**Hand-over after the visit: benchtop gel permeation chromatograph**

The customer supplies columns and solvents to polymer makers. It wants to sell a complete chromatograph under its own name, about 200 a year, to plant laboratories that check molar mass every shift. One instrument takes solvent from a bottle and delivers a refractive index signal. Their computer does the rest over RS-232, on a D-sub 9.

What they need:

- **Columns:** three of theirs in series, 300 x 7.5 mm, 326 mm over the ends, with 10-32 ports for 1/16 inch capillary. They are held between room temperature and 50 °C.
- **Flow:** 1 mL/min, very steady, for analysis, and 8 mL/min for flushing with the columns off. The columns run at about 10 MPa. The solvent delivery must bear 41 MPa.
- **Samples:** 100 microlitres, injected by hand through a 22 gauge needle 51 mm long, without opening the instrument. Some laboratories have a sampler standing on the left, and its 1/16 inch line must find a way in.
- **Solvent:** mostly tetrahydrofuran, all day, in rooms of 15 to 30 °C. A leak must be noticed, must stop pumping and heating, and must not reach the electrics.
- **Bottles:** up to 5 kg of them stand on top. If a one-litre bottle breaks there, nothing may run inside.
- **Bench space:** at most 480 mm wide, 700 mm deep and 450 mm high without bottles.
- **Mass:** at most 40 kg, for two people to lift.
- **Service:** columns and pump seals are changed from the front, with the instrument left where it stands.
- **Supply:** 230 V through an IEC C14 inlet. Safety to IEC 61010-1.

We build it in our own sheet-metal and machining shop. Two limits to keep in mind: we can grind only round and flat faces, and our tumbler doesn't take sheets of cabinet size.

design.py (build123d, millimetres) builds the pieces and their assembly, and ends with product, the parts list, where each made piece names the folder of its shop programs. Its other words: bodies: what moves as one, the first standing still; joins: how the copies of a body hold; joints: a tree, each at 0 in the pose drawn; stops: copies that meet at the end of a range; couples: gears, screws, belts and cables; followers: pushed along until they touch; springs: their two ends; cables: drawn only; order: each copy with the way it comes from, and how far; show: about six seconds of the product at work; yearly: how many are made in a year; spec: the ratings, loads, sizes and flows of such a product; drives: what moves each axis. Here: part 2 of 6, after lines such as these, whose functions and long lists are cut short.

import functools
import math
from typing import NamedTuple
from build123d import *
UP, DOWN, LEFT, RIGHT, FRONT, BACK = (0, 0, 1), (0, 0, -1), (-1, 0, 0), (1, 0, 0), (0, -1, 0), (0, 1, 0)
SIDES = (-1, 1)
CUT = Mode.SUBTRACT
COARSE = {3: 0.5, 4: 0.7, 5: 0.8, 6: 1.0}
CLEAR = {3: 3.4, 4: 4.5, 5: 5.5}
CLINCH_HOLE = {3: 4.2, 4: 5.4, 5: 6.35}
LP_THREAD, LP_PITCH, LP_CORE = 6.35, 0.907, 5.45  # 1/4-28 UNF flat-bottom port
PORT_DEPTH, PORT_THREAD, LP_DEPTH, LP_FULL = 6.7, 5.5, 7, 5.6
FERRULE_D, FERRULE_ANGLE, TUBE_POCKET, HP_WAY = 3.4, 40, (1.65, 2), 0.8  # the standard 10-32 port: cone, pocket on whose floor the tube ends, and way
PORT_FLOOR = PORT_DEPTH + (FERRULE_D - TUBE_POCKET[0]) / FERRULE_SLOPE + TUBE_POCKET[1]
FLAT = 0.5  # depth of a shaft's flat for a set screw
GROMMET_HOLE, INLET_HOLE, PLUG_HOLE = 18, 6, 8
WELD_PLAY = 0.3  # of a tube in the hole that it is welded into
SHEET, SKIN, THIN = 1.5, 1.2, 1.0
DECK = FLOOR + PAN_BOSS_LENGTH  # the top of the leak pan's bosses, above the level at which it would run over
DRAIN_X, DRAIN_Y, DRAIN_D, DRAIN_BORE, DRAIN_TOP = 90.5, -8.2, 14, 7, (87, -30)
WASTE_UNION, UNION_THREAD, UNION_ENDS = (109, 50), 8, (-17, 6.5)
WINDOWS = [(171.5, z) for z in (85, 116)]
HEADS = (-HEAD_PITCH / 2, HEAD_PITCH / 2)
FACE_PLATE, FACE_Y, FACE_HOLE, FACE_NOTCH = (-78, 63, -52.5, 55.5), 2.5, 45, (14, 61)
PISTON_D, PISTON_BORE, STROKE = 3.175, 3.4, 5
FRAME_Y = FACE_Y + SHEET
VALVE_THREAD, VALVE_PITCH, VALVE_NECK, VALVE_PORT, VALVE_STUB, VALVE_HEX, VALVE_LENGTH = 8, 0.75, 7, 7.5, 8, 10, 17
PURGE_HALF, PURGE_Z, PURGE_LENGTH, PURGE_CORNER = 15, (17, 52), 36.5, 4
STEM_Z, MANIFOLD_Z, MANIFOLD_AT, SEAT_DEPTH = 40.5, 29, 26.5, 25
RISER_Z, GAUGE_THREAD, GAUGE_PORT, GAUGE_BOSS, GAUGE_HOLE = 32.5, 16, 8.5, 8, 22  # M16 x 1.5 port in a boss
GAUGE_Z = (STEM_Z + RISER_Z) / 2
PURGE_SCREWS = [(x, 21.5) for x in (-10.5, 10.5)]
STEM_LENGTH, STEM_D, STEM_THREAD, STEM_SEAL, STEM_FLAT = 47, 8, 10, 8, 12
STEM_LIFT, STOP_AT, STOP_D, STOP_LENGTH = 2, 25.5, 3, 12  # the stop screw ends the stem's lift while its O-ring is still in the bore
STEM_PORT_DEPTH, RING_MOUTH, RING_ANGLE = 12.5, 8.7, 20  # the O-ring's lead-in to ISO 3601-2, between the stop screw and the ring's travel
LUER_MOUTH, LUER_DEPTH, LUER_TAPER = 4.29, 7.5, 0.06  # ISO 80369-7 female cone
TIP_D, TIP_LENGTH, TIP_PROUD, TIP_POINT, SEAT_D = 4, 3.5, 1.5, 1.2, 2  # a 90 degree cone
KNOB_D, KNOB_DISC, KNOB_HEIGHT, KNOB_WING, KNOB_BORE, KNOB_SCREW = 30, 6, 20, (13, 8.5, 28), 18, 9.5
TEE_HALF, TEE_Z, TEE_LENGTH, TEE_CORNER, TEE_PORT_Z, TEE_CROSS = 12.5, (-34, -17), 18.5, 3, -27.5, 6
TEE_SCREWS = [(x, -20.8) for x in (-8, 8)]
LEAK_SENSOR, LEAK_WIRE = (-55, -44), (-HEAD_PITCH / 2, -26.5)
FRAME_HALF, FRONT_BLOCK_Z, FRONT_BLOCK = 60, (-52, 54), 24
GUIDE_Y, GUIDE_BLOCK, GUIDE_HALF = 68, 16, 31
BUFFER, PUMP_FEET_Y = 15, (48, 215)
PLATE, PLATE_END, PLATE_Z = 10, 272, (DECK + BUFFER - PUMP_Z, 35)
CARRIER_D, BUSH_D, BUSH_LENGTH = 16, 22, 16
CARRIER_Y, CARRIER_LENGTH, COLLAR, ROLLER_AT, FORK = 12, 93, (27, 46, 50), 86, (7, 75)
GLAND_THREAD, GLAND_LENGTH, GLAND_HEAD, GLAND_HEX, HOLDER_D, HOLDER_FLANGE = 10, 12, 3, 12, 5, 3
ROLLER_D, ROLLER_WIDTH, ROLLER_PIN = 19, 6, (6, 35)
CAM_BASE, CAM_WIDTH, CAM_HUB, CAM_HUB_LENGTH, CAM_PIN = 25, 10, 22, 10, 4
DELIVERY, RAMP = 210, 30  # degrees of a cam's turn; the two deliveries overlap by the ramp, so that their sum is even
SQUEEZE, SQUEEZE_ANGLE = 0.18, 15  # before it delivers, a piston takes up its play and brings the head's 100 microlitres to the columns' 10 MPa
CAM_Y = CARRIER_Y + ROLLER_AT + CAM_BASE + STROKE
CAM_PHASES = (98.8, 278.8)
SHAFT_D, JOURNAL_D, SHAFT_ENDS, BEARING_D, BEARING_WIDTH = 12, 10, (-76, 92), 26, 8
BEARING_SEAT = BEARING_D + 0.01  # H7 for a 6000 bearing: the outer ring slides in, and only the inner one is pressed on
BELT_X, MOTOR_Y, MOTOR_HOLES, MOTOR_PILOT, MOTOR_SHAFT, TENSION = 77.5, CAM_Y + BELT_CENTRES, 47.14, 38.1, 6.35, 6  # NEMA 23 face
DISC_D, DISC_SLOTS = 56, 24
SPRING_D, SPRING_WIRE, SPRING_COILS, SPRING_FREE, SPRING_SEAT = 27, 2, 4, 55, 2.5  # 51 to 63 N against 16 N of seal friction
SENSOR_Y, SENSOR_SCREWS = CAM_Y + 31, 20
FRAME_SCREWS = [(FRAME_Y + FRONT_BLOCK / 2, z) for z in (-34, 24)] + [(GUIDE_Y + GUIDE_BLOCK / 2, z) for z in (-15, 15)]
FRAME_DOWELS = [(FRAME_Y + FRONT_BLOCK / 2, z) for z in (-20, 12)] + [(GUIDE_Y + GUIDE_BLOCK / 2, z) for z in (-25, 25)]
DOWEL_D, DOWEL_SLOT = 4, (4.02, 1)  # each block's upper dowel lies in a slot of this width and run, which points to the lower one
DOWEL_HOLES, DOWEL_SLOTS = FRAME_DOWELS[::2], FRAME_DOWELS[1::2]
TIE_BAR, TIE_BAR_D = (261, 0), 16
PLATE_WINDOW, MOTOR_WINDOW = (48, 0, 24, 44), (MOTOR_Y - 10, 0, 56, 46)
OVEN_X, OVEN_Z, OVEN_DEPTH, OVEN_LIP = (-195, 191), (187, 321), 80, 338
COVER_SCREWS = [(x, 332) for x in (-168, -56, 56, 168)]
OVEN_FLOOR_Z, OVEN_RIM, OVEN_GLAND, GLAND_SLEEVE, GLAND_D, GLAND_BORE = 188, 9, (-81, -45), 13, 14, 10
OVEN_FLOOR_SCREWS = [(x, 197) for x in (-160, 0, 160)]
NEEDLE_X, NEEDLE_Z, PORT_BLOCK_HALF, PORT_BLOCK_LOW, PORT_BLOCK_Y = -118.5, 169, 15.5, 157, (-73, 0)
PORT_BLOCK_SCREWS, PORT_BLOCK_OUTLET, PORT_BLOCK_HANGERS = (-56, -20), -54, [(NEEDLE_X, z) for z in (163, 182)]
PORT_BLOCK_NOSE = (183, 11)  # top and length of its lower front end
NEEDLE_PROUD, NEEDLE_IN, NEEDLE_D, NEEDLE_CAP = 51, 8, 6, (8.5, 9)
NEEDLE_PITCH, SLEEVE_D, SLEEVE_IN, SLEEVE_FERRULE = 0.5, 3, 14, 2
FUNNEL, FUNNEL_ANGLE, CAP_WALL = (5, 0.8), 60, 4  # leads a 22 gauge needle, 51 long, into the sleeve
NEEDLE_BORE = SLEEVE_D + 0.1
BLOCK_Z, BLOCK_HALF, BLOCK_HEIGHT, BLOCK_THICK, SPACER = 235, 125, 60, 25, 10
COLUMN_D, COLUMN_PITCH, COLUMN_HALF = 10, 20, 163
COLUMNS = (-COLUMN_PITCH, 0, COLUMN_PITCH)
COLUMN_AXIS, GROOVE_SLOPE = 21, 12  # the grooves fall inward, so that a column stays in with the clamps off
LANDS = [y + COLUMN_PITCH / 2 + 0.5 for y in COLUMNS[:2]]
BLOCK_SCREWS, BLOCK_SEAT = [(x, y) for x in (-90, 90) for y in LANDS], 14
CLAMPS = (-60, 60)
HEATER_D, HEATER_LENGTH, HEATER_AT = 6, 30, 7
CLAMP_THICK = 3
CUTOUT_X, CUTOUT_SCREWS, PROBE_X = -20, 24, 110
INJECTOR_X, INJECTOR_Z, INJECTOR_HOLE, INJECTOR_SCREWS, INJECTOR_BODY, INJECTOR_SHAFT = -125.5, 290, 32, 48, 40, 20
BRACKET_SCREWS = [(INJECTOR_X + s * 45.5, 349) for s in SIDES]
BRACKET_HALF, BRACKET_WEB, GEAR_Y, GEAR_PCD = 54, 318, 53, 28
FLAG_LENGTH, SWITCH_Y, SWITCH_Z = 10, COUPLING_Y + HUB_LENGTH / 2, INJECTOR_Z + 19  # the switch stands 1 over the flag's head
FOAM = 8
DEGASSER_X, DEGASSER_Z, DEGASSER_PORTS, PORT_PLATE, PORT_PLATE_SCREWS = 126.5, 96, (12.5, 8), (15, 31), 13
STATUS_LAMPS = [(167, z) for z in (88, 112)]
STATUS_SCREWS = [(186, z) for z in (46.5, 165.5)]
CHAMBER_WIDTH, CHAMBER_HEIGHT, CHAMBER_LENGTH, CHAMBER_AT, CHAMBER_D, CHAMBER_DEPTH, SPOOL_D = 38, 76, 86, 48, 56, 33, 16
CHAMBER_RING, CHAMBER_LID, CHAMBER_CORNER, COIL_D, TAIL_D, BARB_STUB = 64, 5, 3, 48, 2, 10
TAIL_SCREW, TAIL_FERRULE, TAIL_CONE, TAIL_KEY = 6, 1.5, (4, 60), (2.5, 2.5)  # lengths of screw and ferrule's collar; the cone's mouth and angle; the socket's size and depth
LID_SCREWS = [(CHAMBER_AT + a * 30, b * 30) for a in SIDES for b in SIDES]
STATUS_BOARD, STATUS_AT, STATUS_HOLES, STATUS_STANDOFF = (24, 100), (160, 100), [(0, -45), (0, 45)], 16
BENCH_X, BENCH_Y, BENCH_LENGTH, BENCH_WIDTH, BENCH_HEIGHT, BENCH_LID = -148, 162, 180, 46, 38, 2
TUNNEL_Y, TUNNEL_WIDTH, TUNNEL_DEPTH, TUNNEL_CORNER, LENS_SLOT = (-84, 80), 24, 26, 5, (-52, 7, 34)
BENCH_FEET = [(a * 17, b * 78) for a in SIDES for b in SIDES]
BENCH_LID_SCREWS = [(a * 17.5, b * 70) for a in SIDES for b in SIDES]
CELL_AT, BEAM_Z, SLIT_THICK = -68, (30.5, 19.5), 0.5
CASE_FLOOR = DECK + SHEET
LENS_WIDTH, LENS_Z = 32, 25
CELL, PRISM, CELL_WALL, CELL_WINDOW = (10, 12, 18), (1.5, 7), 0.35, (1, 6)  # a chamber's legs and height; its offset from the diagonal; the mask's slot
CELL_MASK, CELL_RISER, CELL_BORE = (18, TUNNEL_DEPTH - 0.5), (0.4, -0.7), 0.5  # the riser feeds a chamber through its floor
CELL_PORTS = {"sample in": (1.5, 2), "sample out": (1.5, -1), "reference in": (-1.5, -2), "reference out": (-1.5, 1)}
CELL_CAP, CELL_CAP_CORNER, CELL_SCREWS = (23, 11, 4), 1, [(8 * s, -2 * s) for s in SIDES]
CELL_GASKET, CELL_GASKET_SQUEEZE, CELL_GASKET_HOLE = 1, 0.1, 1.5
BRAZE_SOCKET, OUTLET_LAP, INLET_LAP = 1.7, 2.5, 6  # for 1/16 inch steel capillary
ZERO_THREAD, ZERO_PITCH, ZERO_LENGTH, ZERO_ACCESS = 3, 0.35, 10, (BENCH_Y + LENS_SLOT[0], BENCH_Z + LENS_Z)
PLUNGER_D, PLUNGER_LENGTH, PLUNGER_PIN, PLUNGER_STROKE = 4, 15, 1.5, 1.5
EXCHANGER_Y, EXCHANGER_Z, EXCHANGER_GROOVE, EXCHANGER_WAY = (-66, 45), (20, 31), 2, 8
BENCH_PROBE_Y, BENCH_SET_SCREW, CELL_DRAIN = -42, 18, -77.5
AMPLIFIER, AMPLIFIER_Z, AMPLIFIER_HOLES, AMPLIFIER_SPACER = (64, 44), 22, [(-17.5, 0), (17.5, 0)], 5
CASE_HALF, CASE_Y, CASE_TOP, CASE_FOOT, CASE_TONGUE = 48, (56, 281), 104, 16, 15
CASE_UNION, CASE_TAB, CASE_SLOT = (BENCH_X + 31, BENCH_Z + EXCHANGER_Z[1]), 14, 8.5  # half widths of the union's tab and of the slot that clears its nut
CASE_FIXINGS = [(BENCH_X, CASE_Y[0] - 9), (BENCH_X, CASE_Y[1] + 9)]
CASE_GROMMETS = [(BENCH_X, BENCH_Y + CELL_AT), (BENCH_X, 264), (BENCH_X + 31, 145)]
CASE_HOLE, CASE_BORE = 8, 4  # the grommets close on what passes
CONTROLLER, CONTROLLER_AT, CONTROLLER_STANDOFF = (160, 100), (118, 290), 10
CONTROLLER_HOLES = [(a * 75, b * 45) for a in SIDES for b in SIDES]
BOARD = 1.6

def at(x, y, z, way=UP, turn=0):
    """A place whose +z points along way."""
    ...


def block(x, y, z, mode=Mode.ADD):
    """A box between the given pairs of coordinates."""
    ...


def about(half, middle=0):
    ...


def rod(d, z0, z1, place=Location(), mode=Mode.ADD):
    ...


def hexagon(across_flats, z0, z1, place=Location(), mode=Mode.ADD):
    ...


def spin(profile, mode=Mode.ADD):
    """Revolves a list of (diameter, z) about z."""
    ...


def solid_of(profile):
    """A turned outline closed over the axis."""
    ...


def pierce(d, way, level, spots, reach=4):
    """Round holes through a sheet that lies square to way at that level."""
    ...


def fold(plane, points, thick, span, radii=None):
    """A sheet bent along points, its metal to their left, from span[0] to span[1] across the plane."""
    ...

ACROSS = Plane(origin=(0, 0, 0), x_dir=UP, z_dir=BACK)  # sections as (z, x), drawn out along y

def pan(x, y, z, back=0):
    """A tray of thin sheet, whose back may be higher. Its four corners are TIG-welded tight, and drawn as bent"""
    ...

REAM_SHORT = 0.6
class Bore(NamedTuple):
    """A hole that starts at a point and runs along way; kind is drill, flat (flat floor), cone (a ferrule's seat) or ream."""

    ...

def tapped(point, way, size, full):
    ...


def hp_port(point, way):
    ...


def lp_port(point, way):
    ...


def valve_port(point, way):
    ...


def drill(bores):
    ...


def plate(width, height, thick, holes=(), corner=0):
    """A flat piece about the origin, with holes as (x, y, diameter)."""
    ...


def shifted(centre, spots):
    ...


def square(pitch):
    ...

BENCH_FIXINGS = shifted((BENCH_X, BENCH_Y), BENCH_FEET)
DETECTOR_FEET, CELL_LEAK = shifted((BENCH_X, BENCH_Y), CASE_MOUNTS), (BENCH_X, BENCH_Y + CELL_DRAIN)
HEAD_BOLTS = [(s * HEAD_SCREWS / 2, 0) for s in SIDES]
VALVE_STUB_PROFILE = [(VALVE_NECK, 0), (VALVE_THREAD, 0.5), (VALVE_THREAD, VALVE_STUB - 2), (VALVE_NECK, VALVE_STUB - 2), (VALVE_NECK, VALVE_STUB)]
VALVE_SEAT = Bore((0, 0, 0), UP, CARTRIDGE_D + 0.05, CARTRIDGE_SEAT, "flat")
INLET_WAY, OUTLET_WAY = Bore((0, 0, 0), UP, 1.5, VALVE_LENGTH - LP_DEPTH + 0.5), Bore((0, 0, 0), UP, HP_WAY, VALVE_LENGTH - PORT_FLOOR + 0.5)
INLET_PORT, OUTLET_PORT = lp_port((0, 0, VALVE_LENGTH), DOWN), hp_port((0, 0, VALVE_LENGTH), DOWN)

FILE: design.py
def valve_housing(way, port):
    """The port's thread ends inside the hexagon, so that the neck is solid round the way."""
    with BuildPart() as housing:
        spin(solid_of(VALVE_STUB_PROFILE))
        hexagon(VALVE_HEX, VALVE_STUB, VALVE_LENGTH)
        drill([VALVE_SEAT, way, port])
    return housing.part


def make_inlet_housing():
    return valve_housing(INLET_WAY, INLET_PORT)


def make_outlet_housing():
    return valve_housing(OUTLET_WAY, OUTLET_PORT)


STEM_SEAT = PURGE_LENGTH - SEAT_DEPTH
STEM_SHUT = STEM_SEAT + TIP_PROUD - (SEAT_D - TIP_POINT) / 2
STEM_PORT = Bore((0, STEM_Z, PURGE_LENGTH), DOWN, STEM_THREAD - 1, STEM_PORT_DEPTH, "drill", STEM_THREAD, 1, 8.8)
RING_START, RING_LEAD = PURGE_LENGTH - STEM_PORT_DEPTH, (RING_MOUTH - STEM_SEAL) / 2 / math.tan(math.radians(RING_ANGLE))
STOP_THREAD = tapped((-PURGE_HALF, STEM_Z, STOP_AT), RIGHT, STOP_D, STOP_LENGTH)
PURGE_PORTS = [hp_port((s * PURGE_HALF, MANIFOLD_Z, MANIFOLD_AT), (-s, 0, 0)) for s in SIDES]
FILTER_PORT = valve_port((0, PURGE_Z[0], MANIFOLD_AT), BACK)
GAUGE_BORE = Bore((0, GAUGE_Z, -GAUGE_BOSS), UP, GAUGE_THREAD - 1.5, GAUGE_BOSS + GAUGE_PORT, "flat", GAUGE_THREAD, 1.5, GAUGE_BOSS + GAUGE_PORT - 2.6)  # floor finished to 0.02 from the boss
PURGE_BORES = [
    STEM_PORT,
    Bore((0, STEM_Z, PURGE_LENGTH), DOWN, STEM_SEAL, SEAT_DEPTH, "flat"),
    GAUGE_BORE,
    Bore((0, STEM_Z, GAUGE_PORT), UP, SEAT_D, STEM_SEAT - GAUGE_PORT + 1),
    *[tapped((x, y, 0), UP, 4, 11) for x, y in PURGE_SCREWS],
    *PURGE_PORTS, STOP_THREAD, FILTER_PORT,
    Bore((0, PURGE_Z[0] + VALVE_PORT, MANIFOLD_AT), BACK, 1.5, RISER_Z - PURGE_Z[0] - VALVE_PORT),
]
PURGE_WAYS = [
    Bore((0, RISER_Z, GAUGE_PORT), UP, 2, MANIFOLD_AT - GAUGE_PORT + 1.2),
    *[Bore((s * (PURGE_HALF - PORT_FLOOR), MANIFOLD_Z, MANIFOLD_AT), (-s, 0, 0), HP_WAY, PURGE_HALF - PORT_FLOOR) for s in SIDES],
]


def gauge_boss():
    with BuildSketch() as boss, Locations((0, GAUGE_Z)):
        Circle(GAUGE_HOLE / 2 - 0.05)
    return boss.sketch


def make_purge_block():
    """Joins both heads, and carries purge valve, pressure transducer and outlet filter."""
    with BuildPart() as manifold:
        with BuildSketch(), Locations((0, sum(PURGE_Z) / 2)):
            RectangleRounded(2 * PURGE_HALF, PURGE_Z[1] - PURGE_Z[0], PURGE_CORNER)
        extrude(amount=PURGE_LENGTH)
        extrude(gauge_boss(), GAUGE_BOSS, dir=DOWN)
        drill([*PURGE_BORES, *PURGE_WAYS])
        with Locations((0, STEM_Z, RING_START - RING_LEAD / 2)):
            Cone(STEM_SEAL / 2, RING_MOUTH / 2, RING_LEAD, mode=CUT)
    return manifold.part


STEM_GROOVE, STEM_SCREW = (6.3, 7, 8.4), (16.7, 28)
STOP_GROOVE = (5.6, STOP_AT - STOP_D / 2 - STEM_SHUT - STEM_LIFT, STEM_SCREW[0])
STEM_PROFILE = [
    (6.5, 0), (6.5, 5.2), (STEM_SEAL - 0.06, 6), (STEM_SEAL - 0.06, STEM_SCREW[0]), (STEM_THREAD - 1.4, STEM_SCREW[0]), (STEM_THREAD, STEM_SCREW[0] + 0.7),
    (STEM_THREAD, STEM_SCREW[1] - 0.7), (STEM_THREAD - 1.4, STEM_SCREW[1]), (STEM_D - 0.03, STEM_SCREW[1]), (STEM_D - 0.03, STEM_LENGTH - 0.4), (STEM_D - 0.83, STEM_LENGTH),
]
STEM_POCKET = Bore((0, 0, 0), UP, TIP_D, TIP_LENGTH - TIP_PROUD, "flat")
STEM_WAY = Bore((0, 0, STEM_LENGTH), DOWN, 3.7, STEM_LENGTH - 3.2, "flat")
LUER_CONE = [(LUER_MOUTH, STEM_LENGTH), (LUER_MOUTH - LUER_TAPER * LUER_DEPTH, STEM_LENGTH - LUER_DEPTH)]
STEM_CROSS = Bore((3.25, 0, 4.1), LEFT, 1.5, 3.25)


def make_purge_stem():
    """Hollow, and ends inside the knob: a priming syringe seats in its Luer cone, and the knob stays dry"""
    with BuildPart() as stem:
        spin(solid_of(STEM_PROFILE))
        for d, low, high in (STEM_GROOVE, STOP_GROOVE):
            spin([(d, low), (STEM_THREAD, low), (STEM_THREAD, high), (d, high)], CUT)
        spin(solid_of(LUER_CONE), CUT)
        block(about(STEM_D), (-STEM_D, FLAT - STEM_D / 2), (STEM_LENGTH - STEM_FLAT, STEM_LENGTH), CUT)
        drill([STEM_POCKET, STEM_WAY, STEM_CROSS])
    return stem.part


TIP_FIT = TIP_D + 0.06
TIP_PROFILE = [(TIP_POINT, 0), (TIP_FIT, (TIP_FIT - TIP_POINT) / 2), (TIP_FIT, TIP_LENGTH - 0.35), (TIP_D - 0.6, TIP_LENGTH)]


def make_purge_tip():
    with BuildPart() as tip:
        spin(solid_of(TIP_PROFILE))
    return tip.part


KNOB_BORES = [
    Bore((0, 0, 0), UP, STEM_D, KNOB_BORE, "flat"),
    Bore((0, 0, KNOB_HEIGHT), DOWN, 9, 1, "flat"),
    Bore((0, 0, KNOB_HEIGHT), DOWN, 4.8, KNOB_HEIGHT - KNOB_BORE + 1),  # lets the syringe through to the stem
]
KNOB_THREAD = tapped((0, -KNOB_WING[2] / 2, KNOB_SCREW), BACK, 4, 11.5)


def knob_wing():
    waist, end, length = KNOB_WING
    with BuildSketch() as wing:
        with BuildLine():
            for s in SIDES:
                ThreePointArc((s * end / 2, -length / 2), (s * waist / 2, 0), (s * end / 2, length / 2))
                Line((-end / 2, s * length / 2), (end / 2, s * length / 2))
        make_face()
        fillet(wing.vertices(), 1.5)
    return wing.sketch


def make_purge_knob():
    with BuildPart() as knob:
        rod(KNOB_D, 0, KNOB_DISC)
        extrude(knob_wing(), KNOB_HEIGHT, dir=UP)
        drill([*KNOB_BORES, KNOB_THREAD])
    return knob.part


TEE_PORTS = [lp_port((0, TEE_PORT_Z, TEE_LENGTH), DOWN), *[lp_port((s * TEE_HALF, TEE_PORT_Z, TEE_CROSS), (-s, 0, 0)) for s in SIDES]]
TEE_BORES = [
    *TEE_PORTS,
    Bore((0, TEE_PORT_Z, TEE_LENGTH - LP_DEPTH), DOWN, 2, TEE_LENGTH - LP_DEPTH - TEE_CROSS),
    *[Bore((s * (TEE_HALF - LP_DEPTH), TEE_PORT_Z, TEE_CROSS), (-s, 0, 0), 2, TEE_HALF - LP_DEPTH) for s in SIDES],
    *[tapped((x, y, 0), UP, 3, 10.5) for x, y in TEE_SCREWS],
]


def make_inlet_tee():
    with BuildPart() as tee:
        with BuildSketch(), Locations((0, sum(TEE_Z) / 2)):
            RectangleRounded(2 * TEE_HALF, TEE_Z[1] - TEE_Z[0], TEE_CORNER)
        extrude(amount=TEE_LENGTH)
        drill(TEE_BORES)
    return tee.part


def make_face_plate():
    left, right, low, high = FACE_PLATE
    with BuildPart() as face:
        with BuildSketch():
            with Locations(((left + right) / 2, (low + high) / 2)):
                RectangleRounded(right - left, high - low, 1)
            with Locations(*[(x, 0) for x in HEADS]):
                RectangleRounded(*FACE_NOTCH, 0.8, mode=CUT)
            for x, y, d in [*[(x, 0, FACE_HOLE) for x in HEADS], (0, GAUGE_Z, GAUGE_HOLE + 0.5), *[(*p, CLEAR[4]) for p in PURGE_SCREWS], *[(*p, CLEAR[3]) for p in (*TEE_SCREWS, LEAK_SENSOR)]]:
                with Locations((x, y)):
                    Circle(d / 2, mode=CUT)
        extrude(amount=-SHEET)
    return face.part


# ---------------------------------------------------------------- Pump: drive


def end_bores(start, length):
    """Screw and dowel holes in both ends of a cross piece whose front lies at start."""
    within = lambda spots: [(y - start, z) for y, z in spots if start < y < start + length]
    return [
        *[tapped((s * FRAME_HALF, z, -y), (-s, 0, 0), 5, 11.5) for s in SIDES for y, z in within(FRAME_SCREWS)],
        *[Bore((s * FRAME_HALF, z, -y), (-s, 0, 0), DOWEL_D - 0.02, 6.5, "ream") for s in SIDES for y, z in within(FRAME_DOWELS)],
    ]


FRONT_BLOCK_BORES = [
    *[Bore((x, 0, 0), DOWN, BUSH_D, FRONT_BLOCK, "ream") for x in HEADS],
    *[tapped((x + dx, 0, 0), DOWN, 4, 9) for x in HEADS for dx, _ in HEAD_BOLTS],
    Bore((0, GAUGE_Z, 0), DOWN, GAUGE_HOLE, FRONT_BLOCK),
    *[Bore((*p, 0), DOWN, CLEAR[4], FRONT_BLOCK) for p in PURGE_SCREWS],
    *[Bore((*p, 0), DOWN, CLEAR[3], FRONT_BLOCK) for p in TEE_SCREWS],
    Bore((*LEAK_WIRE, 0), DOWN, 6, FRONT_BLOCK),
    tapped((*LEAK_SENSOR, 0), DOWN, 3, 8),
    *end_bores(FRAME_Y, FRONT_BLOCK),
]
GUIDE_BLOCK_BORES = [*[Bore((x, 0, 0), DOWN, BUSH_D, GUIDE_BLOCK, "ream") for x in HEADS], *end_bores(GUIDE_Y, GUIDE_BLOCK)]


def cross_piece(height, length, bores):
    with BuildPart() as piece:
        block(about(FRAME_HALF), height, (-length, 0))
        drill(bores)
        chamfer([e for e in piece.edges().filter_by(GeomType.CIRCLE) if abs(e.radius - BUSH_D / 2) < 0.01 and abs(e.arc_center.Y) < 0.01], 0.4)
    return piece.part


def make_front_block():
    return cross_piece(FRONT_BLOCK_Z, FRONT_BLOCK, FRONT_BLOCK_BORES)


def make_guide_block():
    return cross_piece(about(GUIDE_HALF), GUIDE_BLOCK, GUIDE_BLOCK_BORES)


ROLLER_Y = CARRIER_Y + ROLLER_AT
SENSOR_FIXINGS = [(SENSOR_Y + 2, s * SENSOR_SCREWS / 2) for s in SIDES]
MOTOR_FIXINGS = shifted((MOTOR_Y, 0), square(MOTOR_HOLES))


def side_plate_bores(side):
    inward = (0, 0, side)
    return [
        Bore((CAM_Y, 0, 0), inward, BEARING_D - 4, PLATE),
        *[Bore((*p, 0), inward, CLEAR[5], PLATE) for p in (*FRAME_SCREWS, TIE_BAR)],
        *[Bore((*p, 0), inward, DOWEL_D, PLATE, "ream") for p in DOWEL_HOLES],
        *[tapped((y, PLATE_Z[0], side * PLATE / 2), BACK, 4, 11.5) for y in PUMP_FEET_Y],
        *[Bore((*p, 0), inward, 2.5, PLATE, "drill", 3, COARSE[3], PLATE) for p in SENSOR_FIXINGS if side < 0],
    ]


def side_plate_openings(side):
    with BuildSketch() as openings:
        for y, z, width, height in [PLATE_WINDOW] + [MOTOR_WINDOW] * (side < 0):
            with Locations((y, z)):
                RectangleRounded(width, height, 6)
        with Locations((ROLLER_Y + STROKE / 2, 0)):  # the roller's pin runs here and keeps the carrier from turning
            SlotCenterToCenter(STROKE + 0.8, ROLLER_PIN[0] + 0.1)
        with Locations(*DOWEL_SLOTS):
            SlotCenterToCenter(DOWEL_SLOT[1], DOWEL_SLOT[0], 90)
        if side > 0:
            with Locations((MOTOR_Y, 0)):
                SlotCenterToCenter(TENSION, MOTOR_PILOT + 0.2)
            with Locations(*MOTOR_FIXINGS):
                SlotCenterToCenter(TENSION, CLEAR[4])
    return openings.sketch


def side_plate(side):
    """Its inner face lies on z = 0."""
    with BuildPart() as cheek:
        block((FRAME_Y, PLATE_END), PLATE_Z, (0, side * PLATE))
        extrude(side_plate_openings(side), PLATE, both=True, mode=CUT)
        rod(BEARING_SEAT, 0, side * BEARING_WIDTH, Pos(CAM_Y, 0), CUT)
        chamfer([e for e in cheek.edges().filter_by(GeomType.CIRCLE) if abs(e.radius - BEARING_SEAT / 2) + abs(e.arc_center.Z) < 0.01], 0.4)
        drill(side_plate_bores(side))
    return cheek.part


def make_left_plate():
    return side_plate(-1)


def make_right_plate():
    return side_plate(1)


TIE_BAR_BORES = [tapped((0, 0, s * FRAME_HALF), (0, 0, -s), 5, 11.5) for s in SIDES]


def make_tie_bar():
    with BuildPart() as bar:
        rod(TIE_BAR_D, *about(FRAME_HALF))
        drill(TIE_BAR_BORES)
    return bar.part


CARRIER_RUN = CARRIER_D - 0.03
CARRIER_PROFILE = [
    (CARRIER_RUN - 1, 0), (CARRIER_RUN, 0.5), (CARRIER_RUN, COLLAR[1] - SPRING_SEAT), (BUSH_D, COLLAR[1] - SPRING_SEAT), (BUSH_D, COLLAR[1]), (COLLAR[0], COLLAR[1]),
    (COLLAR[0], COLLAR[2]), (CARRIER_RUN, COLLAR[2]), (CARRIER_RUN, CARRIER_LENGTH - 0.5), (CARRIER_RUN - 1, CARRIER_LENGTH),
]
CARRIER_SOCKET = Bore((0, 0, 0), UP, GLAND_THREAD - 1, GLAND_LENGTH + HOLDER_FLANGE + 0.05, "flat", GLAND_THREAD, 1, GLAND_LENGTH + 1.5)
CARRIER_EYE = Bore((CARRIER_D / 2, 0, ROLLER_AT), LEFT, ROLLER_PIN[0] - 0.02, CARRIER_D, "ream")


def make_carrier():
    with BuildPart() as carrier:
        spin(solid_of(CARRIER_PROFILE))
        block(about(FORK[0] / 2), about(CARRIER_D), (FORK[1], CARRIER_LENGTH), CUT)
        drill([CARRIER_SOCKET, CARRIER_EYE])
    return carrier.part


GLAND_PROFILE = [(GLAND_THREAD - 1.4, 0), (GLAND_THREAD - 1.4, 2), (GLAND_THREAD, 2), (GLAND_THREAD, GLAND_LENGTH - 0.7), (GLAND_THREAD - 1.4, GLAND_LENGTH)]
GLAND_WAY = Bore((0, 0, GLAND_LENGTH), DOWN, HOLDER_D + 0.2, GLAND_LENGTH + GLAND_HEAD)


def make_piston_gland():
    """Holds the piston's base in the carrier, free to find the seal's axis."""
    with BuildPart() as gland:
        spin(solid_of(GLAND_PROFILE))
        hexagon(GLAND_HEX, -GLAND_HEAD, 0)
        drill([GLAND_WAY])
    return gland.part


def lift(angle):
    """The piston's advance at that angle of its cam: even speed while it delivers, a cosine while it draws, and another while it squeezes."""
    angle, speed, drawn = angle % 360, (STROKE - SQUEEZE) / (DELIVERY - RAMP), 360 - SQUEEZE_ANGLE
    if angle < RAMP:
        return SQUEEZE + speed * angle**2 / (2 * RAMP)
    if angle < DELIVERY - RAMP:
        return SQUEEZE + speed * (angle - RAMP / 2)
    if angle < DELIVERY:
        return STROKE - speed * (DELIVERY - angle) ** 2 / (2 * RAMP)
    if angle < drawn:
        return STROKE * (1 + math.cos(math.pi * (angle - DELIVERY) / (drawn - DELIVERY))) / 2
    return SQUEEZE * (1 - math.cos(math.pi * (angle - drawn) / SQUEEZE_ANGLE)) / 2


def cam_point(angle):
    """Where the roller touches the cam."""
    centre = lambda a: Vector(CAM_BASE + lift(a), 0).rotate(Axis.Z, -a)
    way = (centre(angle + 0.01) - centre(angle - 0.01)).normalized()
    return centre(angle) + Vector(way.Y, -way.X) * (ROLLER_D / 2)


CAM_HUB_PROFILE = [(CAM_HUB - 0.6, -CAM_HUB_LENGTH), (CAM_HUB, 0.3 - CAM_HUB_LENGTH), (CAM_HUB, -1), (CAM_HUB + 0.6, -0.3), (CAM_HUB + 2, 0)]
CAM_BORE = Bore((0, 0, -CAM_HUB_LENGTH), UP, SHAFT_D, CAM_HUB_LENGTH + CAM_WIDTH, "ream")
CAM_CROSS = Bore((CAM_HUB / 2, 0, -CAM_HUB_LENGTH / 2), LEFT, CAM_PIN, CAM_HUB)


def cam_curve():
    step = SQUEEZE_ANGLE / 2
    with BuildSketch() as curve:
        with BuildLine():
            for k in range(round(360 / step)):
                ThreePointArc(*[cam_point((k + f) * step) for f in (0, 0.5, 1)])
        make_face()
    return curve.sketch

def make_cam():
    """The curve is milled and then hardened by induction, as the shop grinds only round and flat faces"""
    with BuildPart() as cam:
        extrude(cam_curve(), CAM_WIDTH, dir=UP)
        spin(solid_of(CAM_HUB_PROFILE))
        drill([CAM_BORE, CAM_CROSS])
    return cam.part


JOURNAL, SHAFT_RUN, FLAT_LENGTH = JOURNAL_D + 0.004, SHAFT_D - 0.02, 10
SHOULDER = FRAME_HALF - 0.2  # so that the side plates don't preload the bearings
DISC_SEAT, DISC_FLAT = 7, 2.8
DISC_SPIGOT = [(DISC_SEAT, SHAFT_ENDS[0] - 0.8), (DISC_SEAT, SHAFT_ENDS[0])]
SHAFT_PROFILE = [
    (JOURNAL - 0.8, SHAFT_ENDS[0]), (JOURNAL, SHAFT_ENDS[0] + 0.4), (JOURNAL, -FRAME_HALF), (SHAFT_RUN, -FRAME_HALF),
    (SHAFT_RUN, SHOULDER), (JOURNAL, SHOULDER), (JOURNAL, SHAFT_ENDS[1] - 0.4), (JOURNAL - 0.8, SHAFT_ENDS[1]),
]
CAM_PINS = [x - (CAM_WIDTH + CAM_HUB_LENGTH) / 2 for x in HEADS]
SHAFT_THREAD = tapped((0, 0, DISC_SPIGOT[0][1]), UP, 4, 8.5)
SHAFT_CROSS = [Bore((SHAFT_D / 2, 0, z), LEFT, CAM_PIN, SHAFT_D) for z in CAM_PINS]


def make_camshaft():
    with BuildPart() as shaft:
        spin(solid_of(DISC_SPIGOT + SHAFT_PROFILE))
        block(about(JOURNAL_D), (DISC_FLAT, JOURNAL_D), [z for _, z in DISC_SPIGOT], CUT)
        block(about(JOURNAL_D), (JOURNAL_D / 2 - FLAT, JOURNAL_D), (SHAFT_ENDS[1] - FLAT_LENGTH, SHAFT_ENDS[1]), CUT)
        drill([SHAFT_THREAD, *SHAFT_CROSS])
    return shaft.part


def make_encoder_disc():
    with BuildPart() as disc:
        with BuildSketch():
            Circle(DISC_D / 2)
            Circle(DISC_SEAT / 2 + 0.1, mode=CUT)
            with Locations((0, DISC_FLAT + 1.1)):  # the flat that times it to the cams
                Rectangle(DISC_SEAT, 2)
            with PolarLocations(DISC_D / 2 - 4, DISC_SLOTS):
                SlotOverall(5, 2, mode=CUT)
            with Locations((DISC_D / 2 - 4, 0)):  # the wide slot marks the start of the first delivery
                RectangleRounded(5, 5, 0.9, mode=CUT)
        extrude(amount=THIN)
    return disc.part


LAG = STROKE - lift(CAM_PHASES[0])
SPRING_LENGTH = CARRIER_Y + LAG + COLLAR[1] - FRAME_Y - FRONT_BLOCK


def make_return_spring():
    with BuildPart() as spring:
        rod(SPRING_D, 0, SPRING_LENGTH)
        rod(SPRING_D - 2 * SPRING_WIRE, 0, SPRING_LENGTH, mode=CUT)
    return spring.part


# ---------------------------------------------------------------- Oven and injector

PORT_BLOCK_FIXINGS = [(NEEDLE_X, y) for y in PORT_BLOCK_SCREWS]
OVEN_FLOOR_TOP = OVEN_FLOOR_Z + THIN


def make_oven_cover():
    (left, right), (low, high), front = OVEN_X, OVEN_Z, -OVEN_DEPTH
    with BuildPart() as cover:
        fold(Plane.XY, [(left, -0.3), (left, front), (right, front), (right, -0.3)], THIN, (low, high - 2 * THIN))
        fold(Plane.YZ, [(front + 10, high), (front, high), (front, low)], THIN, (left + 2 * THIN, right - 2 * THIN))
        fold(Plane.YZ, [(-THIN, OVEN_LIP), (-THIN, high), (front + 2.5 * THIN, high)], THIN, OVEN_X)
        for x in (left, right - THIN):  # the ends rise to the top
            block((x, x + THIN), (front + 2.5 * THIN, -0.3), (low, high - 1.2 * THIN))
        pierce(CLEAR[4], BACK, 0, COVER_SCREWS)
    return cover.part


def make_oven_floor():
    """Pan under columns and injector; its one way out is the drain, whose spigot is welded on from below"""
    z = OVEN_FLOOR_Z
    with BuildPart() as tray:
        pan((OVEN_X[0] + 1.5, OVEN_X[1] - 1.5), (1.5 - OVEN_DEPTH, 0), (z, z + OVEN_RIM), back=z + 16)
        pierce(CLEAR[4], BACK, 0, OVEN_FLOOR_SCREWS, 2)
        pierce(CLEAR[4], UP, z, PORT_BLOCK_FIXINGS)
        pierce(DRAIN_BORE, UP, z, [DRAIN_TOP])
        pierce(GLAND_D + WELD_PLAY, UP, z, [OVEN_GLAND])
    return tray.part


def make_oven_collar():
    """The tubes' way through the oven's floor: welded in, and as high as its rim."""
    return make_ring(GLAND_D, GLAND_BORE, GLAND_SLEEVE + OVEN_RIM, -GLAND_SLEEVE)


PORT_BLOCK_TOP, PORT_BLOCK_LENGTH = OVEN_FLOOR_Z - NEEDLE_Z, PORT_BLOCK_Y[1] - PORT_BLOCK_Y[0]
SAMPLE_AT = PORT_BLOCK_Y[0] - PORT_BLOCK_OUTLET
SAMPLE_PORT = hp_port((-PORT_BLOCK_HALF, 0, SAMPLE_AT), RIGHT)
PORT_BLOCK_BORES = [
    SAMPLE_PORT,
    Bore((0, 0, 0), DOWN, NEEDLE_D - NEEDLE_PITCH, NEEDLE_IN + SLEEVE_FERRULE, "flat", NEEDLE_D, NEEDLE_PITCH, NEEDLE_IN + 1),
    Bore((0, 0, 0), DOWN, NEEDLE_BORE, SLEEVE_IN, "flat"),
    *[tapped((0, z - NEEDLE_Z, -PORT_BLOCK_LENGTH), UP, 4, 8.5) for _, z in PORT_BLOCK_HANGERS],
    *[tapped((0, PORT_BLOCK_TOP, PORT_BLOCK_Y[0] - y), FRONT, 4, 8.5) for y in PORT_BLOCK_SCREWS],
]
SAMPLE_WAYS = [Bore((0, 0, -SLEEVE_IN), DOWN, HP_WAY, 0.2 - SLEEVE_IN - SAMPLE_AT), Bore((PORT_FLOOR - PORT_BLOCK_HALF, 0, SAMPLE_AT), RIGHT, HP_WAY, PORT_BLOCK_HALF - PORT_FLOOR)]


def make_port_block():
    """Carries the needle port, whose sleeve butts on the floor of its bore, and props the oven's floor."""
    with BuildPart() as holder:
        with BuildSketch(), Locations((0, (PORT_BLOCK_LOW + OVEN_FLOOR_Z) / 2 - NEEDLE_Z)):
            RectangleRounded(2 * PORT_BLOCK_HALF, OVEN_FLOOR_Z - PORT_BLOCK_LOW, 1)
        extrude(amount=-PORT_BLOCK_LENGTH)
        block(about(PORT_BLOCK_HALF), (PORT_BLOCK_NOSE[0] - NEEDLE_Z, PORT_BLOCK_TOP), (-PORT_BLOCK_NOSE[1], 0), CUT)
        drill([*PORT_BLOCK_BORES, *SAMPLE_WAYS])
    return holder.part


SLEEVE_END = NEEDLE_PROUD - CAP_WALL
NEEDLE_END = SLEEVE_END - SLEEVE_FERRULE
NEEDLE_THREADS = [(-NEEDLE_IN, 6), (NEEDLE_END - 4, NEEDLE_END)]
NEEDLE_PROFILE = [(NEEDLE_D - 0.8, -NEEDLE_IN), (NEEDLE_D, 0.4 - NEEDLE_IN), (NEEDLE_D, NEEDLE_END - 0.4), (NEEDLE_D - 0.8, NEEDLE_END)]


def make_needle_port():
    with BuildPart() as port:
        spin(solid_of(NEEDLE_PROFILE))
        rod(NEEDLE_BORE, -NEEDLE_IN, NEEDLE_END, mode=CUT)
    return port.part


CAP_START = NEEDLE_PROUD - NEEDLE_CAP[1]
CAP_PROFILE = [(NEEDLE_CAP[0] - 0.6, CAP_START), (NEEDLE_CAP[0], CAP_START + 0.3), (NEEDLE_CAP[0], NEEDLE_PROUD - 1), (NEEDLE_CAP[0] - 2, NEEDLE_PROUD)]
CAP_THREAD = Bore((0, 0, CAP_START), UP, NEEDLE_D - NEEDLE_PITCH, SLEEVE_END - CAP_START, "flat", NEEDLE_D, NEEDLE_PITCH, SLEEVE_END - CAP_START - 0.8)
CAP_WAY = Bore((0, 0, NEEDLE_PROUD), DOWN, FUNNEL[1], CAP_WALL + 0.5)
FUNNEL_POINT = FUNNEL[0] / 2 / math.tan(math.radians(FUNNEL_ANGLE / 2))


def make_needle_cap():
    """Funnels the needle in; screwed down, it closes the sleeve on the needle with a ferrule."""
    with BuildPart() as cap:
        spin(solid_of(CAP_PROFILE))
        spin([(0, NEEDLE_PROUD), (FUNNEL[0], NEEDLE_PROUD), (0, NEEDLE_PROUD - FUNNEL_POINT)], CUT)
        drill([CAP_THREAD, CAP_WAY])
    return cap.part


HEATER_SCREWS = [s * (BLOCK_HALF - 5) for s in SIDES]
CLAMP_SCREWS, CLAMP_SEAT = [(x, y) for x in CLAMPS for y in LANDS], COLUMN_AXIS + COLUMN_D / 2
OVEN_BLOCK_BORES = [
    *[Bore((*p, BLOCK_THICK), DOWN, 7.5, BLOCK_THICK - BLOCK_SEAT, "flat") for p in BLOCK_SCREWS],
    *[Bore((*p, BLOCK_THICK), DOWN, CLEAR[4], BLOCK_THICK) for p in BLOCK_SCREWS],
    *[tapped((*p, BLOCK_THICK), DOWN, 4, 13.5) for p in CLAMP_SCREWS],
    *[Bore((s * BLOCK_HALF, 0, HEATER_AT), (-s, 0, 0), HEATER_D, HEATER_LENGTH, "ream") for s in SIDES],
    *[tapped((x, 0, 0), UP, 3, 5.5) for x in HEATER_SCREWS],
    *[tapped((CUTOUT_X + s * CUTOUT_SCREWS / 2, BLOCK_HEIGHT / 2, BLOCK_THICK / 2), FRONT, 3, 8) for s in SIDES],
    tapped((PROBE_X, BLOCK_HEIGHT / 2, HEATER_AT), FRONT, 6, 9.5),
]


def make_oven_block():
    """Heated bed of the columns"""
    with BuildPart() as bed:
        block(about(BLOCK_HALF), about(BLOCK_HEIGHT / 2), (0, BLOCK_THICK))
        with BuildSketch(Plane.YZ):
            for y in COLUMNS:
                with Locations(Pos(y, COLUMN_AXIS) * Rot(0, 0, 90 - GROOVE_SLOPE)):
                    SlotCenterPoint((COLUMN_D / 2, 0), (0, 0), COLUMN_D)
        extrude(amount=BLOCK_HALF, both=True, mode=CUT)
        drill(OVEN_BLOCK_BORES)
        for s in SIDES:  # the drill's point under each heater
            with Locations(at(s * (BLOCK_HALF - HEATER_LENGTH - REAM_SHORT), 0, HEATER_AT, (-s, 0, 0))):
                Cone(HEATER_D / 2 - 0.1, 0, 0.3 * (HEATER_D - 0.2), align=(Align.CENTER, Align.CENTER, Align.MIN), mode=CUT)
    return bed.part


def make_column_clamp():
    return plate(14, BLOCK_HEIGHT - 6, CLAMP_THICK, [(0, s * COLUMN_PITCH / 2, CLEAR[4]) for s in SIDES], 3)


def make_cover_insulation():
    return plate(OVEN_X[1] - OVEN_X[0] - 8, 116, FOAM)


def make_block_insulation():
    return plate(2 * BLOCK_HALF, BLOCK_HEIGHT - 2, FOAM, [(x, y, 11) for x, y in BLOCK_SCREWS])


GEAR_FIXINGS = square(GEAR_PCD / math.sqrt(2))


def make_valve_bracket():
    """Hangs the injector's motor behind the panel"""
    leg = GEAR_Y - SHEET
    with BuildPart() as bracket:
        fold(Plane.YZ, [(SHEET, BRACKET_SCREWS[0][1] + 9), (SHEET, BRACKET_WEB), (leg, BRACKET_WEB), (leg, INJECTOR_Z - 22)], SHEET, about(BRACKET_HALF, INJECTOR_X))
        pierce(CLINCH_HOLE[4], BACK, SHEET, BRACKET_SCREWS)
        pierce(10, BACK, SHEET, COVER_SCREWS[:1])
        pierce(22.2, BACK, leg, [(INJECTOR_X, INJECTOR_Z)])
        pierce(3.2, BACK, leg, shifted((INJECTOR_X, INJECTOR_Z), GEAR_FIXINGS))
        pierce(8.5, UP, BRACKET_WEB, [(INJECTOR_X, SWITCH_Y)])
    return bracket.part


# ---------------------------------------------------------------- Degasser

# In each port a hollow screw closes a ferrule on the coil's tail; the screw's face is the floor of the 1/4-28 port in front of it.
TAIL_FLOOR = LP_DEPTH + TAIL_SCREW + TAIL_FERRULE
CHAMBER_PORTS = {
    (a, b): lp_port((0, -b * DEGASSER_PORTS[1], -CHAMBER_WIDTH / 2 - a * DEGASSER_PORTS[0]), RIGHT)._replace(depth=TAIL_FLOOR, full=LP_DEPTH + TAIL_SCREW) for a in SIDES for b in SIDES
}
VACUUM_PORTS = [tapped((CHAMBER_LENGTH, s * 8, -CHAMBER_WIDTH / 2), LEFT, 5, 15) for s in SIDES]  # to the sensor, to the pump
CHAMBER_GROOVE = (2.6, 1.55)
CHAMBER_BORES = [
    *[tapped((*p, 0), DOWN, 4, 12.5) for p in LID_SCREWS],
    *CHAMBER_PORTS.values(),
    *[Bore((TAIL_FLOOR, *port.at[1:]), RIGHT, TAIL_D + 0.1, CHAMBER_AT - CHAMBER_D / 2 - TAIL_FLOOR + 3) for port in CHAMBER_PORTS.values()],
    *[tapped((0, s * PORT_PLATE_SCREWS / 2, -CHAMBER_WIDTH / 2), RIGHT, 3, 10) for s in SIDES],
    *VACUUM_PORTS,
]


def make_vacuum_chamber():
    """Holds the membrane coils of both solvent channels; its lid lies on z = 0."""
    with BuildPart() as chamber:
        with BuildSketch(), Locations((CHAMBER_LENGTH / 2, 0)):
            RectangleRounded(CHAMBER_LENGTH, CHAMBER_HEIGHT, CHAMBER_CORNER)
        extrude(amount=-CHAMBER_WIDTH)
        for outer, inner, depth in ((CHAMBER_D, SPOOL_D, CHAMBER_DEPTH), (CHAMBER_RING + CHAMBER_GROOVE[0], CHAMBER_RING - CHAMBER_GROOVE[0], CHAMBER_GROOVE[1])):
            with BuildSketch(), Locations((CHAMBER_AT, 0)):
                Circle(outer / 2)
                Circle(inner / 2, mode=CUT)
            extrude(amount=-depth, mode=CUT)
        drill(CHAMBER_BORES)
    return chamber.part


TAIL_PROFILE = [(LP_THREAD - 1.2, 0), (LP_THREAD, 0.6), (LP_THREAD, TAIL_SCREW - 0.6), (LP_THREAD - 1.2, TAIL_SCREW)]
TAIL_WAY = Bore((0, 0, 0), UP, TAIL_D + 0.05, TAIL_SCREW)
TAIL_PILOT = Bore((0, 0, TAIL_SCREW), DOWN, TAIL_KEY[0] + 0.05, TAIL_KEY[1] + 0.5, "flat")
TAIL_POINT = TAIL_CONE[0] / 2 / math.tan(math.radians(TAIL_CONE[1] / 2))


def make_tail_screw():
    """Its cone closes the ferrule on the tail, and presses it on the port's floor"""
    with BuildPart() as screw:
        spin(solid_of(TAIL_PROFILE))
        spin([(0, 0), (TAIL_CONE[0], 0), (0, TAIL_POINT)], CUT)
        drill([TAIL_WAY, TAIL_PILOT])
        hexagon(TAIL_KEY[0], TAIL_SCREW - TAIL_KEY[1], TAIL_SCREW, mode=CUT)
    return screw.part


def make_chamber_lid():
    return plate(CHAMBER_HEIGHT, CHAMBER_HEIGHT, CHAMBER_LID, [(x - CHAMBER_AT, y, CLEAR[4]) for x, y in LID_SCREWS], CHAMBER_CORNER)


def make_port_plate():
    return plate(*PORT_PLATE, SHEET, [(0, s * PORT_PLATE_SCREWS / 2, CLEAR[3]) for s in SIDES], 0.8)


STATUS_FIXINGS = shifted(STATUS_AT, STATUS_HOLES)


def make_degasser_plate():
    """Carries the degasser's board behind the two grommets"""
    with BuildPart() as carrier:
        with BuildSketch():
            with Locations((WINDOWS[0][0] - 1, sum(z for _, z in STATUS_SCREWS) / 2)):
                RectangleRounded(46, 136, 2)
            SlotCenterPoint((WINDOWS[0][0], (WINDOWS[0][1] + WINDOWS[1][1]) / 2), WINDOWS[1], 27, mode=CUT)
            for spots, d in ((STATUS_SCREWS, CLINCH_HOLE[4]), (STATUS_FIXINGS, CLINCH_HOLE[3])):
                with Locations(*spots):
                    Circle(d / 2, mode=CUT)
        extrude(amount=-SHEET)
    return carrier.part


# ---------------------------------------------------------------- Refractometer

BENCH_SIDE, TUNNEL_FLOOR = BENCH_WIDTH / 2, BENCH_HEIGHT - TUNNEL_DEPTH
NOTCH_Y, NOTCH_FLOOR = EXCHANGER_Y[0] + (EXCHANGER_WAY - EXCHANGER_GROOVE) / 2, EXCHANGER_Z[1] - EXCHANGER_GROOVE
BENCH_BORES = [
    *[tapped((*p, BENCH_HEIGHT), DOWN, 3, 7) for p in BENCH_LID_SCREWS],
    *[tapped((*p, 0), UP, 4, 10) for p in BENCH_FEET],
    *[Bore((0, BENCH_LENGTH / 2, z), FRONT, 5.2, BENCH_LENGTH / 2 - TUNNEL_Y[1] + 1) for z in BEAM_Z],
    *[tapped((x, BENCH_LENGTH / 2, AMPLIFIER_Z), FRONT, 3, 6.5) for x, _ in AMPLIFIER_HOLES],
    Bore((0, CELL_DRAIN, 0), UP, 4, TUNNEL_FLOOR + 0.5),  # a leak of the cell runs out here into the pan
    *[tapped((x, CELL_AT + y, 0), UP, 3, TUNNEL_FLOOR + 1) for x, y in CELL_SCREWS],
    Bore((-BENCH_SIDE, LENS_SLOT[0], LENS_Z), RIGHT, ZERO_THREAD - ZERO_PITCH, 8, "drill", ZERO_THREAD, ZERO_PITCH, 7.4),
    tapped((BENCH_SIDE, LENS_SLOT[0], LENS_Z), LEFT, PLUNGER_D, 8),
    Bore((BENCH_SIDE, 0, HEATER_AT), LEFT, HEATER_D, HEATER_LENGTH, "ream"),
    tapped((BENCH_SET_SCREW, 0, 0), UP, 3, 5.5),
    tapped((BENCH_SIDE, BENCH_PROBE_Y, HEATER_AT), LEFT, 3, 8.5),
]


def bench_tunnel():
    with BuildSketch(Plane.XY.offset(BENCH_HEIGHT)) as tunnel:
        with Locations((0, sum(TUNNEL_Y) / 2)):
            RectangleRounded(TUNNEL_WIDTH, TUNNEL_Y[1] - TUNNEL_Y[0], TUNNEL_CORNER)
        with Locations((0, LENS_SLOT[0])):
            SlotOverall(LENS_SLOT[2], LENS_SLOT[1])
    return tunnel.sketch


def exchanger_path():
    """The hairpin in the bench's side, as (y, z): the inlet capillary is bedded in it, and takes the bench's temperature."""
    (start, turn), (low, high) = EXCHANGER_Y, EXCHANGER_Z
    with BuildLine() as hairpin:
        Line((start, low), (turn, low))
        ThreePointArc((turn, low), (turn + (high - low) / 2, (low + high) / 2), (turn, high))
        Line((turn, high), (NOTCH_Y, high))
    return hairpin.wire()


def make_optical_bench():
    """Held at 40 C by a heater and probe of its own."""
    path = exchanger_path()
    with BuildPart() as bench:
        block(about(BENCH_SIDE), about(BENCH_LENGTH / 2), (0, BENCH_HEIGHT))
        extrude(bench_tunnel(), TUNNEL_DEPTH, dir=DOWN, mode=CUT)
        with BuildSketch(Plane.YZ.offset(BENCH_SIDE)):
            SlotArc(path, EXCHANGER_GROOVE)
        extrude(amount=-EXCHANGER_GROOVE, mode=CUT)
        block((0, BENCH_SIDE), about(EXCHANGER_WAY / 2, NOTCH_Y), (NOTCH_FLOOR, BENCH_HEIGHT), CUT)  # the capillary turns in here, potted, to the cell's cap
        drill(BENCH_BORES)
    return bench.part


def make_bench_lid():
    return plate(BENCH_WIDTH, BENCH_LENGTH, BENCH_LID, [*[(x, y, CLEAR[3]) for x, y in BENCH_LID_SCREWS], (0, CELL_AT, 7)], 1)


def make_slit_plate():
    with BuildPart() as mask:
        with BuildSketch():
            with Locations((0, TUNNEL_FLOOR + TUNNEL_DEPTH / 2)):
                Rectangle(13, TUNNEL_DEPTH - 1)
            with Locations((0, BEAM_Z[0])):
                SlotOverall(5, 0.8, 90, mode=CUT)
            with Locations((0, BEAM_Z[1])):
                Circle(2.5, mode=CUT)
        extrude(amount=SLIT_THICK)
    return mask.part


def make_cell_mask():
    """Covers the cell's face and the mirror behind it: only light that crosses both chambers comes back."""
    with BuildPart() as mask:
        with BuildSketch():
            with Locations((0, CELL_MASK[1] / 2)):
                Rectangle(*CELL_MASK)
            with Locations((0, LENS_Z - TUNNEL_FLOOR)):
                SlotOverall(*CELL_WINDOW[::-1], 90, mode=CUT)
        extrude(amount=SLIT_THICK)
    return mask.part


CELL_INLET, CELL_INLET_Z = CELL_PORTS["sample in"], CELL_CAP[2] / 2
CELL_SOCKETS = {name: Bore((*spot, CELL_CAP[2]), DOWN, BRAZE_SOCKET, OUTLET_LAP, "flat") for name, spot in CELL_PORTS.items()}
CELL_SOCKETS["sample in"] = Bore((CELL_CAP[0] / 2, CELL_INLET[1], CELL_INLET_Z), LEFT, BRAZE_SOCKET, INLET_LAP, "flat")
CELL_CAP_BORES = [
    *[Bore((*spot, CELL_CAP[2]), DOWN, CLEAR[3], CELL_CAP[2]) for spot in CELL_SCREWS],
    *CELL_SOCKETS.values(),
    *[Bore((*spot, 0), UP, HP_WAY, CELL_INLET_Z + 0.2) for spot in CELL_PORTS.values()],
]
CELL_INLET_WAY = Bore((CELL_CAP[0] / 2 - INLET_LAP, CELL_INLET[1], CELL_INLET_Z), LEFT, HP_WAY, CELL_CAP[0] / 2 - INLET_LAP - CELL_INLET[0])


def make_cell_cap():
    """The cell's four capillaries are brazed into its sockets; two screws press it, over the gasket, on the cell's top"""
    with BuildPart() as cap:
        with BuildSketch():
            RectangleRounded(*CELL_CAP[:2], CELL_CAP_CORNER)
        extrude(amount=CELL_CAP[2])
        drill([*CELL_CAP_BORES, CELL_INLET_WAY])
    return cap.part


def make_cell_gasket():
    """Seals the four ports, and keeps the steel off the quartz; the cap's screws locate it"""
    holes = [*[(*spot, CLEAR[3]) for spot in CELL_SCREWS], *[(*spot, CELL_GASKET_HOLE) for spot in CELL_PORTS.values()]]
    return plate(*CELL_CAP[:2], CELL_GASKET, holes, CELL_CAP_CORNER)


TAB_Y = CASE_Y[0] - 0.5 - SHEET


def make_detector_floor():
    """Carries bench, case and inlet union, so that the detector is built, tested and exchanged as a unit."""
    (front, back), (x, z) = CASE_Y, CASE_UNION
    with BuildPart() as floor:
        fold(Plane.YZ, [(TAB_Y, z + CASE_TAB), (TAB_Y, DECK), (front + 10, DECK)], SHEET, about(CASE_TAB, x))
        block(about(CASE_HALF, BENCH_X), (front + 2 * SHEET, back), (DECK, CASE_FLOOR))
        block(about(CASE_TONGUE, BENCH_X), (front - CASE_FOOT, back + CASE_FOOT), (DECK, CASE_FLOOR))
        pierce(CLINCH_HOLE[4], UP, DECK, CASE_FIXINGS + DETECTOR_FEET)
        pierce(CLEAR[4], UP, DECK, BENCH_FIXINGS)
        pierce(6, UP, DECK, [CELL_LEAK])
        pierce(UNION_THREAD + 0.5, BACK, TAB_Y, [CASE_UNION])
    return floor.part


def make_detector_case():
    (left, right), (front, back), foot = about(CASE_HALF, BENCH_X), CASE_Y, CASE_FLOOR + SHEET
    with BuildPart() as case:
        fold(ACROSS, [(CASE_FLOOR + 0.5, left), (CASE_TOP, left), (CASE_TOP, right), (CASE_FLOOR + 0.5, right)], SHEET, (front + 2 * SHEET, back - 2 * SHEET))
        fold(Plane.YZ, [(back + CASE_FOOT, foot), (back, foot), (back, CASE_TOP), (front, CASE_TOP), (front, foot), (front - CASE_FOOT, foot)], SHEET, (left + 2 * SHEET, right - 2 * SHEET))
        for s in SIDES:  # the feet are narrow, and leave the pan's corner open
            block((BENCH_X + s * CASE_TONGUE, BENCH_X + s * (CASE_HALF - 2 * SHEET)), (front - CASE_FOOT, back + CASE_FOOT), (CASE_FLOOR, foot + 2), CUT)
        block((CASE_UNION[0] - CASE_SLOT, right - 2 * SHEET), (front, front + SHEET), (CASE_FLOOR, CASE_UNION[1] + CASE_SLOT), CUT)  # it lifts off past the union
        pierce(CLEAR[4], UP, CASE_FLOOR, CASE_FIXINGS)
        pierce(PLUG_HOLE, RIGHT, left, [ZERO_ACCESS])
        pierce(CASE_HOLE, UP, CASE_TOP, CASE_GROMMETS)
    return case.part


LINING_Y, LINING_Z = sum(CASE_Y) / 2, ZERO_ACCESS[1]
LINING_LENGTH, LINING_HEIGHT = CASE_Y[1] - CASE_Y[0] - 8, 2 * (CASE_TOP - SHEET - FOAM - 0.5 - LINING_Z)
LINING_HALF = CASE_HALF - SHEET - FOAM - 0.5
FRONT_LINING = (BENCH_X - LINING_HALF, CASE_UNION[0] - CASE_SLOT)


def case_lining(spots, d):
    return plate(2 * CASE_HALF - 8, LINING_LENGTH, FOAM, [(x - BENCH_X, y - LINING_Y, d) for x, y in spots])


def make_case_top_insulation():
    return case_lining(CASE_GROMMETS, CASE_HOLE + 3)


def make_case_floor_insulation():
    return case_lining([*BENCH_FIXINGS, *DETECTOR_FEET, CELL_LEAK], 11)


def make_case_side_insulation():
    return plate(LINING_LENGTH, LINING_HEIGHT, FOAM, [(ZERO_ACCESS[0] - LINING_Y, 0, PLUG_HOLE)])


def make_case_end_insulation():
    return plate(2 * LINING_HALF, LINING_HEIGHT, FOAM)


def make_case_front_insulation():
    return plate(FRONT_LINING[1] - FRONT_LINING[0], LINING_HEIGHT, FOAM)


# ---------------------------------------------------------------- Boards

STATUS_LEADS = [(x - STATUS_AT[0], STATUS_AT[1] - z) for x, z in STATUS_LAMPS]
AMPLIFIER_LEADS = [(0, AMPLIFIER_Z - z) for z in BEAM_Z]


def make_controller_board():
    return plate(*CONTROLLER, BOARD, [(x, y, 3.2) for x, y in CONTROLLER_HOLES])


def make_amplifier_board():
    return plate(*AMPLIFIER, BOARD, [(x, y, 3.2) for x, y in AMPLIFIER_HOLES])


def make_degasser_board():
    return plate(*STATUS_BOARD, BOARD, [(x, y, 3.2) for x, y in STATUS_HOLES])


# ---------------------------------------------------------------- Standard parts

CAP_HEAD = {3: (5.5, 3, 2.5), 4: (7, 4, 3), 5: (8.5, 5, 4)}  # ISO 4762: diameter, height, key
BUTTON_HEAD = {4: (7.6, 2.2, 2.5), 5: (9.5, 2.75, 3)}  # ISO 7380
PAN_HEAD = {2.9: (5.5, 2.4), 3: (5.6, 2.4), 4: (8, 3.1)}  # ISO 7045


def shank(d, length):
    spin(solid_of([(0.78 * d, -length), (d, 0.12 * d - length), (d, 0)]))


def dome(d, height, rim):
    with BuildSketch(Plane.XZ) as section:
        with BuildLine():
            Polyline((0.25 * d, height), (0, height), (0, 0), (d / 2, 0), (d / 2, rim))
            RadiusArc((d / 2, rim), (0.25 * d, height), -0.5 * d)
        make_face()
    revolve(section.sketch, Axis.Z)


def make_cap_screw(d, length):
    head, height, key = CAP_HEAD[d]
    with BuildPart() as screw:
        shank(d, length)
        spin(solid_of([(head, 0), (head, 0.9 * height), (head - 0.2 * height, height)]))
        hexagon(key, 0.45 * height, height, mode=CUT)
    return screw.part


def make_button_screw(d, length):
    head, height, key = BUTTON_HEAD[d]
    with BuildPart() as screw:
        shank(d, length)
        dome(head, height, 0.15 * height)
        hexagon(key, 0.4 * height, height, mode=CUT)
    return screw.part


def make_pan_screw(d, length):
    head, height = PAN_HEAD[d]
    with BuildPart() as screw:
        shank(d, length)
        dome(head, height, 0.4 * height)
        for a, b in ((0.5, 0.12), (0.12, 0.5)):
            block(about(a * d), about(b * d), (0.45 * height, height), CUT)
    return screw.part


def make_set_screw(d, length):
    with BuildPart() as screw:
        shank(d, length)
        hexagon(d / 2, -0.45 * d, 0, mode=CUT)
    return screw.part


def make_nut(d, across_flats, height):
    with BuildPart() as nut:
        hexagon(across_flats, 0, height)
        edge = 0.06 * across_flats
        spin([(d, 0), (across_flats, 0), (1.2 * across_flats, edge), (1.2 * across_flats, height - edge), (across_flats, height), (d, height)], Mode.INTERSECT)
    return nut.part


def make_lock_nut():
    with BuildPart() as nut:
        add(make_nut(4, 7, 3.2))
        spin([(4, 3.2), (6.6, 3.2), (6.6, 4.5), (5.6, 5), (4, 5)])
    return nut.part
